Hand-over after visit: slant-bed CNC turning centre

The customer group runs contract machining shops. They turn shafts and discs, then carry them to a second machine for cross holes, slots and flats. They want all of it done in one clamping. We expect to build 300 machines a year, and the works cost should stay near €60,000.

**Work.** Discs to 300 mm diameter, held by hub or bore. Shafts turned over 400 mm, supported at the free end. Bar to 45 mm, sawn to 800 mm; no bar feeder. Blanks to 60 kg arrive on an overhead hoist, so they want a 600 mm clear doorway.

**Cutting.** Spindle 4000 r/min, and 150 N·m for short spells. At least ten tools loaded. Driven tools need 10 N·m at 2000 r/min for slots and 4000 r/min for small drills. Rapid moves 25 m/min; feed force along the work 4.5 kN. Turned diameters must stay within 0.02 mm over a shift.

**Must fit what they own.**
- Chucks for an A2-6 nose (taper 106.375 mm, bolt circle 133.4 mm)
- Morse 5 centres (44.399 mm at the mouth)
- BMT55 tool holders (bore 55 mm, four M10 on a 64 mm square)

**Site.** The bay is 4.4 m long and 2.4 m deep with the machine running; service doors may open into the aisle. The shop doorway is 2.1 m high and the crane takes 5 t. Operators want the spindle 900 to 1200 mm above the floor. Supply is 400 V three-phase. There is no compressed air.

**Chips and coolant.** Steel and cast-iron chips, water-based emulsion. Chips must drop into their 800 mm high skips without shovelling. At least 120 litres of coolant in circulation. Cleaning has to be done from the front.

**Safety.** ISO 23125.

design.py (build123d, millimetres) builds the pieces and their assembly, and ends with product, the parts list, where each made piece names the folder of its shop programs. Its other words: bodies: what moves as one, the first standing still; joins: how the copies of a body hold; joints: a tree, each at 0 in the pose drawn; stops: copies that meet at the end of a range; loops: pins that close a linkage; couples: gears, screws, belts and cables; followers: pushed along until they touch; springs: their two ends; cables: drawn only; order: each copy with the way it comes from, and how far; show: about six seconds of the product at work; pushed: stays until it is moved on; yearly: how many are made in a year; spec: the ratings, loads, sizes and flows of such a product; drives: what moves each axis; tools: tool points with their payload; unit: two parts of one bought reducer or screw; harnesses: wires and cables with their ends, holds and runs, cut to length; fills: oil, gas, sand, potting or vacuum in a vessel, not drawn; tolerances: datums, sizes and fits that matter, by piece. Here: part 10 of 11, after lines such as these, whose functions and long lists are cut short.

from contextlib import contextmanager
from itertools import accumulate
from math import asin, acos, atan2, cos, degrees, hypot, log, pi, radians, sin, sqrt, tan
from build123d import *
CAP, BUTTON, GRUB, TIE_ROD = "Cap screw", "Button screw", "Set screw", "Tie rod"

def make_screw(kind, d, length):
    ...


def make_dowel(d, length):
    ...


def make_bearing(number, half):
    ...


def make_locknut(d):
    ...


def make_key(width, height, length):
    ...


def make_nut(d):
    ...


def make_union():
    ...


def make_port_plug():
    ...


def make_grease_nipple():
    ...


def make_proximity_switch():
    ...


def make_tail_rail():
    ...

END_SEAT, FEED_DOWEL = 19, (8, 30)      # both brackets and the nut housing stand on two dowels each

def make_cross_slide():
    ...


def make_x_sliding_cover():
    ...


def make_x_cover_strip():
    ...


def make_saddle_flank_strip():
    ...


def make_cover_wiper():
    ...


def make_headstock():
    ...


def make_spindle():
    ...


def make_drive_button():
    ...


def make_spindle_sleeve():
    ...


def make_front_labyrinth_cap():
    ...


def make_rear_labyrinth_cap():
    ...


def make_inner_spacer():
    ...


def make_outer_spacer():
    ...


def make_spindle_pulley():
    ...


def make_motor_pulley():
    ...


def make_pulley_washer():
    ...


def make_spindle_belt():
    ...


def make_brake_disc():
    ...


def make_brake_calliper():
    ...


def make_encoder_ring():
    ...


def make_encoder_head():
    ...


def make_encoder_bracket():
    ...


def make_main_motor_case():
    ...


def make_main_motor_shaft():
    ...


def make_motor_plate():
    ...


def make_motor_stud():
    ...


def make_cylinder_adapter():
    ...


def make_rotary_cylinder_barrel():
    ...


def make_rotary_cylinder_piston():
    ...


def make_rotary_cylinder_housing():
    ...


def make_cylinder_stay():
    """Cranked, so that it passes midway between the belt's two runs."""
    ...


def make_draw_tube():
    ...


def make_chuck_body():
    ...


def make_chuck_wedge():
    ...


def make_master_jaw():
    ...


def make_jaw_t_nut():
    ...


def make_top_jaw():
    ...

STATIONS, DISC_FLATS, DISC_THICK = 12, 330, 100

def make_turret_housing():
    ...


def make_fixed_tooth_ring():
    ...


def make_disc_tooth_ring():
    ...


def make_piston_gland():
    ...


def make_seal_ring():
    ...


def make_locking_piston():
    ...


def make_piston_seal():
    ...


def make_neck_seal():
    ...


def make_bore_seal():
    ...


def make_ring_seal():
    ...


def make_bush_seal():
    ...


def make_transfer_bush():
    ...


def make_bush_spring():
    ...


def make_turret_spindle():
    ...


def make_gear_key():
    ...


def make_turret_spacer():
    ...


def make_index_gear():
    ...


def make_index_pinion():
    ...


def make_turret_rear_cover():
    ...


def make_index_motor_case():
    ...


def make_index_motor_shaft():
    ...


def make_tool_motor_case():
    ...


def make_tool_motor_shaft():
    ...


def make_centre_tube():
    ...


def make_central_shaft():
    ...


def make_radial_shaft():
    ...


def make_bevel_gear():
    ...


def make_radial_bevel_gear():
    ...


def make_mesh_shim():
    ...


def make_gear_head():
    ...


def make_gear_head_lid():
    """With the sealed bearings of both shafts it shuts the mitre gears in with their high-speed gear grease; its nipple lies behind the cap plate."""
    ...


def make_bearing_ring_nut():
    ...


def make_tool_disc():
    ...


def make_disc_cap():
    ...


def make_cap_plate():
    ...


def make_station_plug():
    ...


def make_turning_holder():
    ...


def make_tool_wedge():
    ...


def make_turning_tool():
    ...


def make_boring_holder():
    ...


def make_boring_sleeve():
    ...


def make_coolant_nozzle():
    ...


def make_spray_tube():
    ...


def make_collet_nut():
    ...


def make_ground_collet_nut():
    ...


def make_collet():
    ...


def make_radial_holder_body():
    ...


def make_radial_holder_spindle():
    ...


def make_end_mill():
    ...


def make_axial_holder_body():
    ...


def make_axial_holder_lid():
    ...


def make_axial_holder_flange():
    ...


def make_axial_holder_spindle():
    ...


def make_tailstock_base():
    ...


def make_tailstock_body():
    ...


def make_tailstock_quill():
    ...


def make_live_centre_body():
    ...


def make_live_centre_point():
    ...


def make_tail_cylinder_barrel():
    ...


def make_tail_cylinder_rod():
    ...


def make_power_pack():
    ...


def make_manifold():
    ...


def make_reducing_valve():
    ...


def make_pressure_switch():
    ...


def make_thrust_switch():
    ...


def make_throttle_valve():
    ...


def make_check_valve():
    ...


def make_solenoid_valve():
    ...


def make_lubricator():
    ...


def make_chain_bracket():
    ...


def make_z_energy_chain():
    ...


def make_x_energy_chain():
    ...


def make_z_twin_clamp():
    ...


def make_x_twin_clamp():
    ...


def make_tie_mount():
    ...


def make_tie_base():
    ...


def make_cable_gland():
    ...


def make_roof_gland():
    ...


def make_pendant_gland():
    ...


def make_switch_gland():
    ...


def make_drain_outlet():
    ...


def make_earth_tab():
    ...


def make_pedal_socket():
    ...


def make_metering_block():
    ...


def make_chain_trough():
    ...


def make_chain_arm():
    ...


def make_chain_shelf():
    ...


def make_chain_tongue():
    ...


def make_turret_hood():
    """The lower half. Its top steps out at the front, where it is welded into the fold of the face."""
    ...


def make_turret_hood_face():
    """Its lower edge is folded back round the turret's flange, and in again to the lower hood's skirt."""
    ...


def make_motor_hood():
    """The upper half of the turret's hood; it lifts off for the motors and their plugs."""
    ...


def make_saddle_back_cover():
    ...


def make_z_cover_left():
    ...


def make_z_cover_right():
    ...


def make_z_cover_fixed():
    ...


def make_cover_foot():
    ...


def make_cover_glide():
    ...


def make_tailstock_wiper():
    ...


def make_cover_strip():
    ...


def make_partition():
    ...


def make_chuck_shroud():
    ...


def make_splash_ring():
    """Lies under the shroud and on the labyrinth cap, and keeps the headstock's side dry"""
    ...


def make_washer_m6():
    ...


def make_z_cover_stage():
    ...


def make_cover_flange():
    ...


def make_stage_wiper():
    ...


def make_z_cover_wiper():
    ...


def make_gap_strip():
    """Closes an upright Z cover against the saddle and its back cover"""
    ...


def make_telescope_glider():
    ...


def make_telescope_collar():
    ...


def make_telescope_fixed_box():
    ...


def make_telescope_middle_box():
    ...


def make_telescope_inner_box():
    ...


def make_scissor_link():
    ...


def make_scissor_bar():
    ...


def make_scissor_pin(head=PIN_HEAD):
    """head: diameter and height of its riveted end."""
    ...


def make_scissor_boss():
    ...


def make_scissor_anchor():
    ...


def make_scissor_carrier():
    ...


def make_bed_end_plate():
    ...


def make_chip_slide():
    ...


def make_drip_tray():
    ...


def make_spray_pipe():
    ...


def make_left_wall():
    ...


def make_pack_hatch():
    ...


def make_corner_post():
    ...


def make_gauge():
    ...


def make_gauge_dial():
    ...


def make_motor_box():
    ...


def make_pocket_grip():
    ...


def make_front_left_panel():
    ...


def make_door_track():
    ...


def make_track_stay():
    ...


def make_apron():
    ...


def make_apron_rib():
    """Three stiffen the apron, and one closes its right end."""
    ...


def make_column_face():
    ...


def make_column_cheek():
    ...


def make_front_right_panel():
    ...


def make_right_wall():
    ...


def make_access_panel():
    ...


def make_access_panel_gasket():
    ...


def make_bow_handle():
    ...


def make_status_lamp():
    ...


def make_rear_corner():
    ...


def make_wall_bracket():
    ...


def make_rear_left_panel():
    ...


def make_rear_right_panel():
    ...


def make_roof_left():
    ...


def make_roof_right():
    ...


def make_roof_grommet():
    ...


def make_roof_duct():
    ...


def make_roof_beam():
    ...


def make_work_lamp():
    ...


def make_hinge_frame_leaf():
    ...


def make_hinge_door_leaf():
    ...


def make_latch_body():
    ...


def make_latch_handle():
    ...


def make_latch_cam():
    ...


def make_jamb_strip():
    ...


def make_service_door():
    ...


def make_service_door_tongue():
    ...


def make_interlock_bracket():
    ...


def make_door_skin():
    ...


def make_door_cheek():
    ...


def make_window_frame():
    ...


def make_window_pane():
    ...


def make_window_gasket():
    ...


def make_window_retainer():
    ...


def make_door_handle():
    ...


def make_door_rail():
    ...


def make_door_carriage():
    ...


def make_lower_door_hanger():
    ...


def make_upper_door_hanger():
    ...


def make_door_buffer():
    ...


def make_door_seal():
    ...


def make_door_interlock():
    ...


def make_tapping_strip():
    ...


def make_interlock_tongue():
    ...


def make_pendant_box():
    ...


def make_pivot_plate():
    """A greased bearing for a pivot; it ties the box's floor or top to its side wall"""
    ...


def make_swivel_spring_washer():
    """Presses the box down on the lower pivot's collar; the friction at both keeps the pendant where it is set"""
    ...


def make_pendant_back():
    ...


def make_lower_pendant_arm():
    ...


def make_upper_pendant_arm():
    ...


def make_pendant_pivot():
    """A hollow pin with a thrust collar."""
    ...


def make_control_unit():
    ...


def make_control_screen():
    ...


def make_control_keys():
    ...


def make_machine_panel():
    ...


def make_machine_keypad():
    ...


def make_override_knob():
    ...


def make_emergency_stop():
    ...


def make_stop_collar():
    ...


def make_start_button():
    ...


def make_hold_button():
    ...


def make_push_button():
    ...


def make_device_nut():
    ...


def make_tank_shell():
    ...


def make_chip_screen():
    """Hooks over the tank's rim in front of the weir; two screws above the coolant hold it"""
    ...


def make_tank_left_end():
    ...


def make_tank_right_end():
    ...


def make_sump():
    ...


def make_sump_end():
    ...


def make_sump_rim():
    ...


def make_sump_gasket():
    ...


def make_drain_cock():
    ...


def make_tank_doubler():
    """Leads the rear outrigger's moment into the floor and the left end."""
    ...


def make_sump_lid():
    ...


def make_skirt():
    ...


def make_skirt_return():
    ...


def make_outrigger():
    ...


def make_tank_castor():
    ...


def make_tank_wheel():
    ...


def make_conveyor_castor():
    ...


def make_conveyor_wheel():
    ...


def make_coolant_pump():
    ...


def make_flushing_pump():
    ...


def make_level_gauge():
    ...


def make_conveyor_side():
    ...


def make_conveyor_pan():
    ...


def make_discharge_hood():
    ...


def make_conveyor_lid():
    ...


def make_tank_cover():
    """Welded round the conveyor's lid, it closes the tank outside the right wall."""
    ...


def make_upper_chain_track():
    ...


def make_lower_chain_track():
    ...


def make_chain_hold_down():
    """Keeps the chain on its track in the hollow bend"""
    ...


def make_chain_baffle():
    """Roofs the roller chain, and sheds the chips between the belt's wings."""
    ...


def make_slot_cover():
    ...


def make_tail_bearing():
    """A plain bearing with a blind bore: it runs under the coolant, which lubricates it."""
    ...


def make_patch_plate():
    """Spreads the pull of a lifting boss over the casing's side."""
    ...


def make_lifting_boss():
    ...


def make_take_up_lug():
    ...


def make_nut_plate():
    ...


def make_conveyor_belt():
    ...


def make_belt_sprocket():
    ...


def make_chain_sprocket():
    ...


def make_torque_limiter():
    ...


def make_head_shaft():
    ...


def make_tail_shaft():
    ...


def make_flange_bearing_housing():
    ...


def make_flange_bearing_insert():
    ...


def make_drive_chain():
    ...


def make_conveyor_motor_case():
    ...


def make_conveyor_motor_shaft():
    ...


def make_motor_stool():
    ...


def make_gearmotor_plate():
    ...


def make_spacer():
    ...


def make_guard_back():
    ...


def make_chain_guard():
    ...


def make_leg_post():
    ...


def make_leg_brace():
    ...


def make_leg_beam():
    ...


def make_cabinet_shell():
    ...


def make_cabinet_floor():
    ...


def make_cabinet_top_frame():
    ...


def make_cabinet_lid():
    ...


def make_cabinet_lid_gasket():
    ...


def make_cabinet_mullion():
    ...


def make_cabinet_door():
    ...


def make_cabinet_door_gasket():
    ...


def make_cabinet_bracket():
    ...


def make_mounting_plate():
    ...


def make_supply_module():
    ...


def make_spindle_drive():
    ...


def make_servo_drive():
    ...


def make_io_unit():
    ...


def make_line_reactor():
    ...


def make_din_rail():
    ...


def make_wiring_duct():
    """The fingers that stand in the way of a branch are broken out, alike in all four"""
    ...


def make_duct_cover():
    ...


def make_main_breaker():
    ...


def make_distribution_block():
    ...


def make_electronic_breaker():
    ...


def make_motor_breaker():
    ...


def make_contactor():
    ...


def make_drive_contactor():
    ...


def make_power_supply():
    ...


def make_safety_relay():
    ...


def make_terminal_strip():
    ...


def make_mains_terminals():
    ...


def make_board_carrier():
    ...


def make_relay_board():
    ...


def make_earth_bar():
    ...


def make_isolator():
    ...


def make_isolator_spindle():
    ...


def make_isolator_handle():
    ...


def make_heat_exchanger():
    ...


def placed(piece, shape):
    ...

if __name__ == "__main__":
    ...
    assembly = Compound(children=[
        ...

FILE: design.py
        *placed("Button screw M5x10", make_screw(BUTTON, 5, 10)),  # Button screw M5x10
        *placed("Cover wiper", make_cover_wiper()),  # Cover wiper
        *placed("Cross slide", make_cross_slide()),  # Cross slide
        *placed("X sliding cover", make_x_sliding_cover()),  # X sliding cover
        *placed("X cover strip", make_x_cover_strip()),  # X cover strip
        *placed("Saddle flank strip", make_saddle_flank_strip()),  # Saddle flank strip
        *placed("Cap screw M10x80", make_screw(CAP, 10, 80)),  # Cap screw M10x80
        *placed("Headstock", make_headstock()),  # Headstock
        *placed("Cap screw M16x70", make_screw(CAP, 16, 70)),  # Cap screw M16x70
        *placed("Dowel 12x50", make_dowel(12, 50)),  # Dowel 12x50
        *placed("Dowel 8x30", make_dowel(*FEED_DOWEL)),  # Dowel 8x30
        *placed("Spindle", make_spindle()),  # Spindle
        *placed("Drive button", make_drive_button()),  # Drive button
        *placed("Cap screw M8x20", make_screw(CAP, 8, 20)),  # Cap screw M8x20
        *placed("Front labyrinth cap", make_front_labyrinth_cap()),  # Front labyrinth cap
        *placed("Bearing 7020 inner", make_bearing("7020", "inner")),  # Bearing 7020 inner
        *placed("Bearing 7020 outer", make_bearing("7020", "outer")),  # Bearing 7020 outer
        *placed("Inner spacer", make_inner_spacer()),  # Inner spacer
        *placed("Outer spacer", make_outer_spacer()),  # Outer spacer
        *placed("Locknut M100", make_locknut(100)),  # Locknut M100
        *placed("Spindle sleeve", make_spindle_sleeve()),  # Spindle sleeve
        *placed("Bearing NN3018 inner", make_bearing("NN3018", "inner")),  # Bearing NN3018 inner
        *placed("Bearing NN3018 outer", make_bearing("NN3018", "outer")),  # Bearing NN3018 outer
        *placed("Locknut M90", make_locknut(90)),  # Locknut M90
        *placed("Rear labyrinth cap", make_rear_labyrinth_cap()),  # Rear labyrinth cap
        *placed("Cap screw M12x30", make_screw(CAP, 12, 30)),  # Cap screw M12x30
        *placed("Encoder ring", make_encoder_ring()),  # Encoder ring
        *placed("Encoder bracket", make_encoder_bracket()),  # Encoder bracket
        *placed("Encoder head", make_encoder_head()),  # Encoder head
        *placed("Button screw M4x10", make_screw(BUTTON, 4, 10)),  # Button screw M4x10
        *placed("Cap screw M5x30", make_screw(CAP, 5, 30)),  # Cap screw M5x30
        *placed("Key 22x9x63", make_key(22, 9, 63)),  # Key 22x9x63
        *placed("Spindle pulley", make_spindle_pulley()),  # Spindle pulley
        *placed("Brake disc", make_brake_disc()),  # Brake disc
        *placed("Button screw M8x16", make_screw(BUTTON, 8, 16)),  # Button screw M8x16
        *placed("Locknut M80", make_locknut(80)),  # Locknut M80
        *placed("Brake calliper", make_brake_calliper()),  # Brake calliper
        *placed("Motor stud", make_motor_stud()),  # Motor stud
        *placed("Nut M16", make_nut(16)),  # Nut M16
        *placed("Motor plate", make_motor_plate()),  # Motor plate
        *placed("Main motor case", make_main_motor_case()),  # Main motor case
        *placed("Main motor shaft", make_main_motor_shaft()),  # Main motor shaft
        *placed("Motor pulley", make_motor_pulley()),  # Motor pulley
        *placed("Pulley washer", make_pulley_washer()),  # Pulley washer
        *placed("Cap screw M10x30", make_screw(CAP, 10, 30)),  # Cap screw M10x30
        *placed("Spindle belt", make_spindle_belt()),  # Spindle belt
        *placed("Cylinder adapter", make_cylinder_adapter()),  # Cylinder adapter
        *placed("Cylinder stay", make_cylinder_stay()),  # Cylinder stay
        *placed("Rotary cylinder barrel", make_rotary_cylinder_barrel()),  # Rotary cylinder barrel
        *placed("Rotary cylinder piston", make_rotary_cylinder_piston()),  # Rotary cylinder piston
        *placed("Rotary cylinder housing", make_rotary_cylinder_housing()),  # Rotary cylinder housing
        *placed("Draw tube", make_draw_tube()),  # Draw tube
        *placed("Proximity switch", make_proximity_switch()),  # Proximity switch
        *placed("Turret housing", make_turret_housing()),  # Turret housing
        *placed("Bearing 6016 inner", make_bearing("6016", "inner")),  # Bearing 6016 inner
        *placed("Bearing 6016 outer", make_bearing("6016", "outer")),  # Bearing 6016 outer
        *placed("Turret spacer", make_turret_spacer()),  # Turret spacer
        *placed("Seal ring", make_seal_ring()),  # Seal ring
        *placed("Bore seal", make_bore_seal()),  # Bore seal
        *placed("Ring seal", make_ring_seal()),  # Ring seal
        *placed("Locking piston", make_locking_piston()),  # Locking piston
        *placed("Piston seal", make_piston_seal()),  # Piston seal
        *placed("Neck seal", make_neck_seal()),  # Neck seal
        *placed("Piston gland", make_piston_gland()),  # Piston gland
        *placed("Turret spindle", make_turret_spindle()),  # Turret spindle
        *placed("Disc tooth ring", make_disc_tooth_ring()),  # Disc tooth ring
        *placed("Fixed tooth ring", make_fixed_tooth_ring()),  # Fixed tooth ring
        *placed("Dowel 10x20", make_dowel(10, 20)),  # Dowel 10x20
        *placed("Bush spring", make_bush_spring()),  # Bush spring
        *placed("Transfer bush", make_transfer_bush()),  # Transfer bush
        *placed("Bush seal", make_bush_seal()),  # Bush seal
        *placed("Tool disc", make_tool_disc()),  # Tool disc
        *placed("Gear key", make_gear_key()),  # Gear key
        *placed("Index gear", make_index_gear()),  # Index gear
        *placed("Turret rear cover", make_turret_rear_cover()),  # Turret rear cover
        *placed("Index motor case", make_index_motor_case()),  # Index motor case
        *placed("Index motor shaft", make_index_motor_shaft()),  # Index motor shaft
        *placed("Index pinion", make_index_pinion()),  # Index pinion
        *placed("Set screw M8x12", make_screw(GRUB, 8, 12)),  # Set screw M8x12
        *placed("Centre tube", make_centre_tube()),  # Centre tube
        *placed("Bearing 6004 inner", make_bearing("6004", "inner")),  # Bearing 6004 inner
        *placed("Bearing 6004 outer", make_bearing("6004", "outer")),  # Bearing 6004 outer
        *placed("Central shaft", make_central_shaft()),  # Central shaft
        *placed("Key 6x6x22", make_key(6, 6, 22)),  # Key 6x6x22
        *placed("Bevel gear", make_bevel_gear()),  # Bevel gear
        *placed("Radial bevel gear", make_radial_bevel_gear()),  # Radial bevel gear
        *placed("Mesh shim", make_mesh_shim()),  # Mesh shim
        *placed("Bearing 6005 inner", make_bearing("6005", "inner")),  # Bearing 6005 inner
        *placed("Bearing 6005 outer", make_bearing("6005", "outer")),  # Bearing 6005 outer
        *placed("Cap screw M6x75", make_screw(CAP, 6, 75)),  # Cap screw M6x75
        *placed("Cap screw M5x16", make_screw(CAP, 5, 16)),  # Cap screw M5x16
        *placed("Tool motor case", make_tool_motor_case()),  # Tool motor case
        *placed("Tool motor shaft", make_tool_motor_shaft()),  # Tool motor shaft
        *placed("Gear head", make_gear_head()),  # Gear head
        *placed("Radial shaft", make_radial_shaft()),  # Radial shaft
        *placed("Bearing ring nut", make_bearing_ring_nut()),  # Bearing ring nut

        *placed("Gear head lid", make_gear_head_lid()),  # Gear head lid
        *placed("Grease nipple", make_grease_nipple()),  # Grease nipple
        *placed("Disc cap", make_disc_cap()),  # Disc cap
        *placed("Cap plate", make_cap_plate()),  # Cap plate
        *placed("Station plug", make_station_plug()),  # Station plug
        *placed("Turning holder", make_turning_holder()),  # Turning holder
        *placed("Coolant nozzle", make_coolant_nozzle()),  # Coolant nozzle
        *placed("Tool wedge", make_tool_wedge()),  # Tool wedge
        *placed("Turning tool", make_turning_tool()),  # Turning tool
        *placed("Boring holder", make_boring_holder()),  # Boring holder
        *placed("Boring sleeve", make_boring_sleeve()),  # Boring sleeve
        *placed("Set screw M10x20", make_screw(GRUB, 10, 20)),  # Set screw M10x20
        *placed("Spray tube", make_spray_tube()),  # Spray tube
        *placed("Radial holder body", make_radial_holder_body()),  # Radial holder body
        *placed("Radial holder spindle", make_radial_holder_spindle()),  # Radial holder spindle
        *placed("Collet", make_collet()),  # Collet
        *placed("Ground collet nut", make_ground_collet_nut()),  # Ground collet nut
        *placed("End mill", make_end_mill()),  # End mill
        *placed("Axial holder body", make_axial_holder_body()),  # Axial holder body
        *placed("Axial holder lid", make_axial_holder_lid()),  # Axial holder lid
        *placed("Axial holder flange", make_axial_holder_flange()),  # Axial holder flange
        *placed("Axial holder spindle", make_axial_holder_spindle()),  # Axial holder spindle
        *placed("Collet nut", make_collet_nut()),  # Collet nut
        *placed("Union", make_union()),  # Union
        *placed("Tail rail", make_tail_rail()),  # Tail rail
        *placed("Tail cylinder barrel", make_tail_cylinder_barrel()),  # Tail cylinder barrel
        *placed("Tail cylinder rod", make_tail_cylinder_rod()),  # Tail cylinder rod
        *placed("Tailstock base", make_tailstock_base()),  # Tailstock base
        *placed("Tailstock body", make_tailstock_body()),  # Tailstock body
        *placed("Tailstock quill", make_tailstock_quill()),  # Tailstock quill
        *placed("Live centre body", make_live_centre_body()),  # Live centre body
        *placed("Live centre point", make_live_centre_point()),  # Live centre point
        *placed("Power pack", make_power_pack()),  # Power pack
        *placed("Manifold", make_manifold()),  # Manifold
        *placed("Port plug", make_port_plug()),  # Port plug
        *placed("Pressure switch", make_pressure_switch()),  # Pressure switch
        *placed("Reducing valve", make_reducing_valve()),  # Reducing valve
        *placed("Solenoid valve", make_solenoid_valve()),  # Solenoid valve
        *placed("Tie rod M5x110", make_screw(TIE_ROD, 5, 110)),  # Tie rod M5x110
        *placed("Throttle valve", make_throttle_valve()),  # Throttle valve
        *placed("Check valve", make_check_valve()),  # Check valve
        *placed("Thrust switch", make_thrust_switch()),  # Thrust switch
        *placed("Tie rod M5x190", make_screw(TIE_ROD, 5, 190)),  # Tie rod M5x190
        *placed("Lubricator", make_lubricator()),  # Lubricator
        *placed("Button screw M6x12", make_screw(BUTTON, 6, 12)),  # Button screw M6x12
        *placed("Chain trough", make_chain_trough()),  # Chain trough
        *placed("Chain arm", make_chain_arm()),  # Chain arm
        *placed("Chain shelf", make_chain_shelf()),  # Chain shelf
        *placed("Z twin clamp", make_z_twin_clamp()),  # Z twin clamp
        *placed("X twin clamp", make_x_twin_clamp()),  # X twin clamp
        *placed("Chain tongue", make_chain_tongue()),  # Chain tongue
        *placed("Z energy chain", make_z_energy_chain()),  # Z energy chain
        *placed("Chain bracket", make_chain_bracket()),  # Chain bracket
        *placed("X energy chain", make_x_energy_chain()),  # X energy chain
        *placed("Metering block", make_metering_block()),  # Metering block
        *placed("Tie mount", make_tie_mount()),  # Tie mount
        *placed("Pedal socket", make_pedal_socket()),  # Pedal socket
        *placed("Saddle back cover", make_saddle_back_cover()),  # Saddle back cover
        *placed("Motor hood", make_motor_hood()),  # Motor hood
        *placed("Turret hood", make_turret_hood()),  # Turret hood
        *placed("Turret hood face", make_turret_hood_face()),  # Turret hood face
        *placed("Z cover fixed", make_z_cover_fixed()),  # Z cover fixed
        *placed("Cover foot", make_cover_foot()),  # Cover foot
        *placed("Cover glide", make_cover_glide()),  # Cover glide
        *placed("Z cover left", make_z_cover_left()),  # Z cover left
        *placed("Gap strip", make_gap_strip()),  # Gap strip
        *placed("Z cover right", make_z_cover_right()),  # Z cover right
        *placed("Z cover wiper", make_z_cover_wiper()),  # Z cover wiper
        *placed("Partition", make_partition()),  # Partition
        *placed("Drain outlet", make_drain_outlet()),  # Drain outlet
        *placed("Cover flange", make_cover_flange()),  # Cover flange
        *placed("Z cover stage", make_z_cover_stage()),  # Z cover stage
        *placed("Stage wiper", make_stage_wiper()),  # Stage wiper
        *placed("Splash ring", make_splash_ring()),  # Splash ring
        *placed("Chuck shroud", make_chuck_shroud()),  # Chuck shroud
        *placed("Washer M6", make_washer_m6()),  # Washer M6
        *placed("Chuck body", make_chuck_body()),  # Chuck body
        *placed("Chuck wedge", make_chuck_wedge()),  # Chuck wedge
        *placed("Master jaw", make_master_jaw()),  # Master jaw
        *placed("Cap screw M12x110", make_screw(CAP, 12, 110)),  # Cap screw M12x110
        *placed("Jaw T-nut", make_jaw_t_nut()),  # Jaw T-nut
        *placed("Top jaw", make_top_jaw()),  # Top jaw
        *placed("Telescope inner box", make_telescope_inner_box()),  # Telescope inner box
        *placed("Telescope middle box", make_telescope_middle_box()),  # Telescope middle box
        *placed("Telescope fixed box", make_telescope_fixed_box()),  # Telescope fixed box
        *placed("Telescope collar", make_telescope_collar()),  # Telescope collar
        *placed("Scissor anchor", make_scissor_anchor()),  # Scissor anchor
        *placed("Scissor boss", make_scissor_boss()),  # Scissor boss
        *placed("Scissor link", make_scissor_link()),  # Scissor link
        *placed("Scissor pin", make_scissor_pin()),  # Scissor pin
        *placed("Scissor bar", make_scissor_bar()),  # Scissor bar
        *placed("Scissor carrier", make_scissor_carrier()),  # Scissor carrier
        *placed("Telescope glider", make_telescope_glider()),  # Telescope glider
        *placed("Cover strip", make_cover_strip()),  # Cover strip
        *placed("Tailstock wiper", make_tailstock_wiper()),  # Tailstock wiper
        *placed("Bed end plate", make_bed_end_plate()),  # Bed end plate
        *placed("Switch gland", make_switch_gland()),  # Switch gland
        *placed("Chip slide", make_chip_slide()),  # Chip slide
        *placed("Spray pipe", make_spray_pipe()),  # Spray pipe
        *placed("Left wall", make_left_wall()),  # Left wall
        *placed("Corner post", make_corner_post()),  # Corner post
        *placed("Interlock bracket", make_interlock_bracket()),  # Interlock bracket
        *placed("Jamb strip", make_jamb_strip()),  # Jamb strip
        *placed("Gauge", make_gauge()),  # Gauge
        *placed("Gauge dial", make_gauge_dial()),  # Gauge dial
        *placed("Tie base", make_tie_base()),  # Tie base
        *placed("Door interlock", make_door_interlock()),  # Door interlock
        *placed("Service door", make_service_door()),  # Service door
        *placed("Service door tongue", make_service_door_tongue()),  # Service door tongue
        *placed("Latch body", make_latch_body()),  # Latch body
        *placed("Latch handle", make_latch_handle()),  # Latch handle
        *placed("Hinge frame leaf", make_hinge_frame_leaf()),  # Hinge frame leaf
        *placed("Hinge door leaf", make_hinge_door_leaf()),  # Hinge door leaf
        *placed("Latch cam", make_latch_cam()),  # Latch cam
        *placed("Motor box", make_motor_box()),  # Motor box
        *placed("Pocket grip", make_pocket_grip()),  # Pocket grip
        *placed("Pack hatch", make_pack_hatch()),  # Pack hatch
        *placed("Apron", make_apron()),  # Apron
        *placed("Apron rib", make_apron_rib()),  # Apron rib
        *placed("Door track", make_door_track()),  # Door track
        *placed("Track stay", make_track_stay()),  # Track stay
        *placed("Tapping strip", make_tapping_strip()),  # Tapping strip
        *placed("Door rail", make_door_rail()),  # Door rail
        *placed("Door buffer", make_door_buffer()),  # Door buffer
        *placed("Wall bracket", make_wall_bracket()),  # Wall bracket
        *placed("Right wall", make_right_wall()),  # Right wall
        *placed("Drip tray", make_drip_tray()),  # Drip tray
        *placed("Rear corner", make_rear_corner()),  # Rear corner
        *placed("Front left panel", make_front_left_panel()),  # Front left panel
        *placed("Rear left panel", make_rear_left_panel()),  # Rear left panel
        *placed("Rear right panel", make_rear_right_panel()),  # Rear right panel
        *placed("Earth tab", make_earth_tab()),  # Earth tab
        *placed("Roof left", make_roof_left()),  # Roof left
        *placed("Roof beam", make_roof_beam()),  # Roof beam
        *placed("Roof right", make_roof_right()),  # Roof right
        *placed("Roof grommet", make_roof_grommet()),  # Roof grommet
        *placed("Status lamp", make_status_lamp()),  # Status lamp
        *placed("Work lamp", make_work_lamp()),  # Work lamp
        *placed("Door skin", make_door_skin()),  # Door skin
        *placed("Window frame", make_window_frame()),  # Window frame
        *placed("Lower door hanger", make_lower_door_hanger()),  # Lower door hanger
        *placed("Upper door hanger", make_upper_door_hanger()),  # Upper door hanger
        *placed("Door cheek", make_door_cheek()),  # Door cheek
        *placed("Window gasket", make_window_gasket()),  # Window gasket
        *placed("Window pane", make_window_pane()),  # Window pane
        *placed("Window retainer", make_window_retainer()),  # Window retainer
        *placed("Door handle", make_door_handle()),  # Door handle
        *placed("Door carriage", make_door_carriage()),  # Door carriage
        *placed("Interlock tongue", make_interlock_tongue()),  # Interlock tongue
        *placed("Front right panel", make_front_right_panel()),  # Front right panel
        *placed("Column face", make_column_face()),  # Column face
        *placed("Column cheek", make_column_cheek()),  # Column cheek
        *placed("Door seal", make_door_seal()),  # Door seal
        *placed("Pendant gland", make_pendant_gland()),  # Pendant gland
        *placed("Pendant box", make_pendant_box()),  # Pendant box
        *placed("Pivot plate", make_pivot_plate()),  # Pivot plate
        *placed("Swivel spring washer", make_swivel_spring_washer()),  # Swivel spring washer
        *placed("Pendant back", make_pendant_back()),  # Pendant back
        *placed("Lower pendant arm", make_lower_pendant_arm()),  # Lower pendant arm
        *placed("Pendant pivot", make_pendant_pivot()),  # Pendant pivot
        *placed("Upper pendant arm", make_upper_pendant_arm()),  # Upper pendant arm
        *placed("Access panel", make_access_panel()),  # Access panel
        *placed("Access panel gasket", make_access_panel_gasket()),  # Access panel gasket
        *placed("Bow handle", make_bow_handle()),  # Bow handle
        *placed("Control unit", make_control_unit()),  # Control unit
        *placed("Control screen", make_control_screen()),  # Control screen
        *placed("Control keys", make_control_keys()),  # Control keys
        *placed("Machine panel", make_machine_panel()),  # Machine panel
        *placed("Machine keypad", make_machine_keypad()),  # Machine keypad
        *placed("Override knob", make_override_knob()),  # Override knob
        *placed("Device nut", make_device_nut()),  # Device nut
        *placed("Stop collar", make_stop_collar()),  # Stop collar
        *placed("Emergency stop", make_emergency_stop()),  # Emergency stop
        *placed("Start button", make_start_button()),  # Start button
        *placed("Hold button", make_hold_button()),  # Hold button
        *placed("Push button", make_push_button()),  # Push button
        *placed("Roof duct", make_roof_duct()),  # Roof duct
        *placed("Tank shell", make_tank_shell()),  # Tank shell
        *placed("Tank left end", make_tank_left_end()),  # Tank left end
        *placed("Tank right end", make_tank_right_end()),  # Tank right end
        *placed("Sump", make_sump()),  # Sump
        *placed("Sump end", make_sump_end()),  # Sump end
        *placed("Tank doubler", make_tank_doubler()),  # Tank doubler
        *placed("Skirt", make_skirt()),  # Skirt
        *placed("Skirt return", make_skirt_return()),  # Skirt return
        *placed("Drain cock", make_drain_cock()),  # Drain cock
        *placed("Outrigger", make_outrigger()),  # Outrigger
        *placed("Tank castor", make_tank_castor()),  # Tank castor
        *placed("Tank wheel", make_tank_wheel()),  # Tank wheel
        *placed("Nut M12", make_nut(12)),  # Nut M12
        *placed("Sump lid", make_sump_lid()),  # Sump lid
        *placed("Sump rim", make_sump_rim()),  # Sump rim
        *placed("Sump gasket", make_sump_gasket()),  # Sump gasket
        *placed("Coolant pump", make_coolant_pump()),  # Coolant pump
        *placed("Flushing pump", make_flushing_pump()),  # Flushing pump
        *placed("Level gauge", make_level_gauge()),  # Level gauge
        *placed("Conveyor pan", make_conveyor_pan()),  # Conveyor pan
        *placed("Conveyor side", make_conveyor_side()),  # Conveyor side
        *placed("Nut plate", make_nut_plate()),  # Nut plate
        *placed("Upper chain track", make_upper_chain_track()),  # Upper chain track
        *placed("Lower chain track", make_lower_chain_track()),  # Lower chain track
        *placed("Chain hold-down", make_chain_hold_down()),  # Chain hold-down
        *placed("Patch plate", make_patch_plate()),  # Patch plate
        *placed("Lifting boss", make_lifting_boss()),  # Lifting boss
        *placed("Leg post", make_leg_post()),  # Leg post
        *placed("Leg brace", make_leg_brace()),  # Leg brace
        *placed("Leg beam", make_leg_beam()),  # Leg beam
        *placed("Head shaft", make_head_shaft()),  # Head shaft
        *placed("Key 8x7x32", make_key(8, 7, 32)),  # Key 8x7x32
        *placed("Belt sprocket", make_belt_sprocket()),  # Belt sprocket
        *placed("Tail shaft", make_tail_shaft()),  # Tail shaft
        *placed("Discharge hood", make_discharge_hood()),  # Discharge hood
        *placed("Motor stool", make_motor_stool()),  # Motor stool
        *placed("Tail bearing", make_tail_bearing()),  # Tail bearing
        *placed("Slot cover", make_slot_cover()),  # Slot cover
        *placed("Flange bearing housing", make_flange_bearing_housing()),  # Flange bearing housing
        *placed("Flange bearing insert", make_flange_bearing_insert()),  # Flange bearing insert
        *placed("Set screw M5x5", make_screw(GRUB, 5, 5)),  # Set screw M5x5
        *placed("Take-up lug", make_take_up_lug()),  # Take-up lug
        *placed("Conveyor belt", make_conveyor_belt()),  # Conveyor belt
        *placed("Chain baffle", make_chain_baffle()),  # Chain baffle
        *placed("Conveyor lid", make_conveyor_lid()),  # Conveyor lid
        *placed("Tank cover", make_tank_cover()),  # Tank cover
        *placed("Conveyor castor", make_conveyor_castor()),  # Conveyor castor
        *placed("Conveyor wheel", make_conveyor_wheel()),  # Conveyor wheel
        *placed("Spacer", make_spacer()),  # Spacer
        *placed("Gearmotor plate", make_gearmotor_plate()),  # Gearmotor plate
        *placed("Conveyor motor case", make_conveyor_motor_case()),  # Conveyor motor case
        *placed("Conveyor motor shaft", make_conveyor_motor_shaft()),  # Conveyor motor shaft
        *placed("Guard back", make_guard_back()),  # Guard back
        *placed("Cap screw M6x45", make_screw(CAP, 6, 45)),  # Cap screw M6x45
        *placed("Chain sprocket", make_chain_sprocket()),  # Chain sprocket
        *placed("Torque limiter", make_torque_limiter()),  # Torque limiter
        *placed("Drive chain", make_drive_chain()),  # Drive chain
        *placed("Chain guard", make_chain_guard()),  # Chain guard
        *placed("Chip screen", make_chip_screen()),  # Chip screen
        *placed("Cabinet bracket", make_cabinet_bracket()),  # Cabinet bracket
        *placed("Cabinet floor", make_cabinet_floor()),  # Cabinet floor
        *placed("Cabinet shell", make_cabinet_shell()),  # Cabinet shell
        *placed("Cabinet mullion", make_cabinet_mullion()),  # Cabinet mullion
        *placed("Cabinet top frame", make_cabinet_top_frame()),  # Cabinet top frame
        *placed("Mounting plate", make_mounting_plate()),  # Mounting plate
        *placed("Line reactor", make_line_reactor()),  # Line reactor
        *placed("Supply module", make_supply_module()),  # Supply module
        *placed("Spindle drive", make_spindle_drive()),  # Spindle drive
        *placed("Servo drive", make_servo_drive()),  # Servo drive
        *placed("IO unit", make_io_unit()),  # IO unit
        *placed("DIN rail", make_din_rail()),  # DIN rail
        *placed("Mains terminals", make_mains_terminals()),  # Mains terminals
        *placed("Terminal strip", make_terminal_strip()),  # Terminal strip
        *placed("Drive contactor", make_drive_contactor()),  # Drive contactor
        *placed("Contactor", make_contactor()),  # Contactor
        *placed("Power supply", make_power_supply()),  # Power supply
        *placed("Main breaker", make_main_breaker()),  # Main breaker
        *placed("Distribution block", make_distribution_block()),  # Distribution block
        *placed("Motor breaker", make_motor_breaker()),  # Motor breaker
        *placed("Electronic breaker", make_electronic_breaker()),  # Electronic breaker
        *placed("Safety relay", make_safety_relay()),  # Safety relay
        *placed("Board carrier", make_board_carrier()),  # Board carrier
        *placed("Relay board", make_relay_board()),  # Relay board
        *placed("Wiring duct", make_wiring_duct()),  # Wiring duct
        *placed("Earth bar", make_earth_bar()),  # Earth bar
        *placed("Isolator", make_isolator()),  # Isolator
        *placed("Isolator spindle", make_isolator_spindle()),  # Isolator spindle
        *placed("Isolator handle", make_isolator_handle()),  # Isolator handle
        *placed("Heat exchanger", make_heat_exchanger()),  # Heat exchanger
        *placed("Cable gland", make_cable_gland()),  # Cable gland
        *placed("Roof gland", make_roof_gland()),  # Roof gland
        *placed("Duct cover", make_duct_cover()),  # Duct cover
        *placed("Cabinet door", make_cabinet_door()),  # Cabinet door
        *placed("Cabinet door gasket", make_cabinet_door_gasket()),  # Cabinet door gasket
        *placed("Cabinet lid gasket", make_cabinet_lid_gasket()),  # Cabinet lid gasket
        *placed("Cabinet lid", make_cabinet_lid()),  # Cabinet lid
    ])


def joint(name, kind, on, moves, at, axis, reach=None, **more):
    return {"name": name, "type": kind, "on": on, "moves": moves, "at": list(at), "axis": list(axis), **({"range": list(reach)} if reach else {}), **more}


def motor_of(name):
    return [f"{name} motor case-1", f"{name} motor shaft-1"]


OIL_BAR, RAPID, FEED_THRUST = 40, 500, (5600, 16900)        # 30 m/min; 10 and 30 N m on a lead of 10
INDEX_STEP = 360 / STATIONS

product = {
    "name": "slant bed CNC turning centre",
    "yearly": 300,
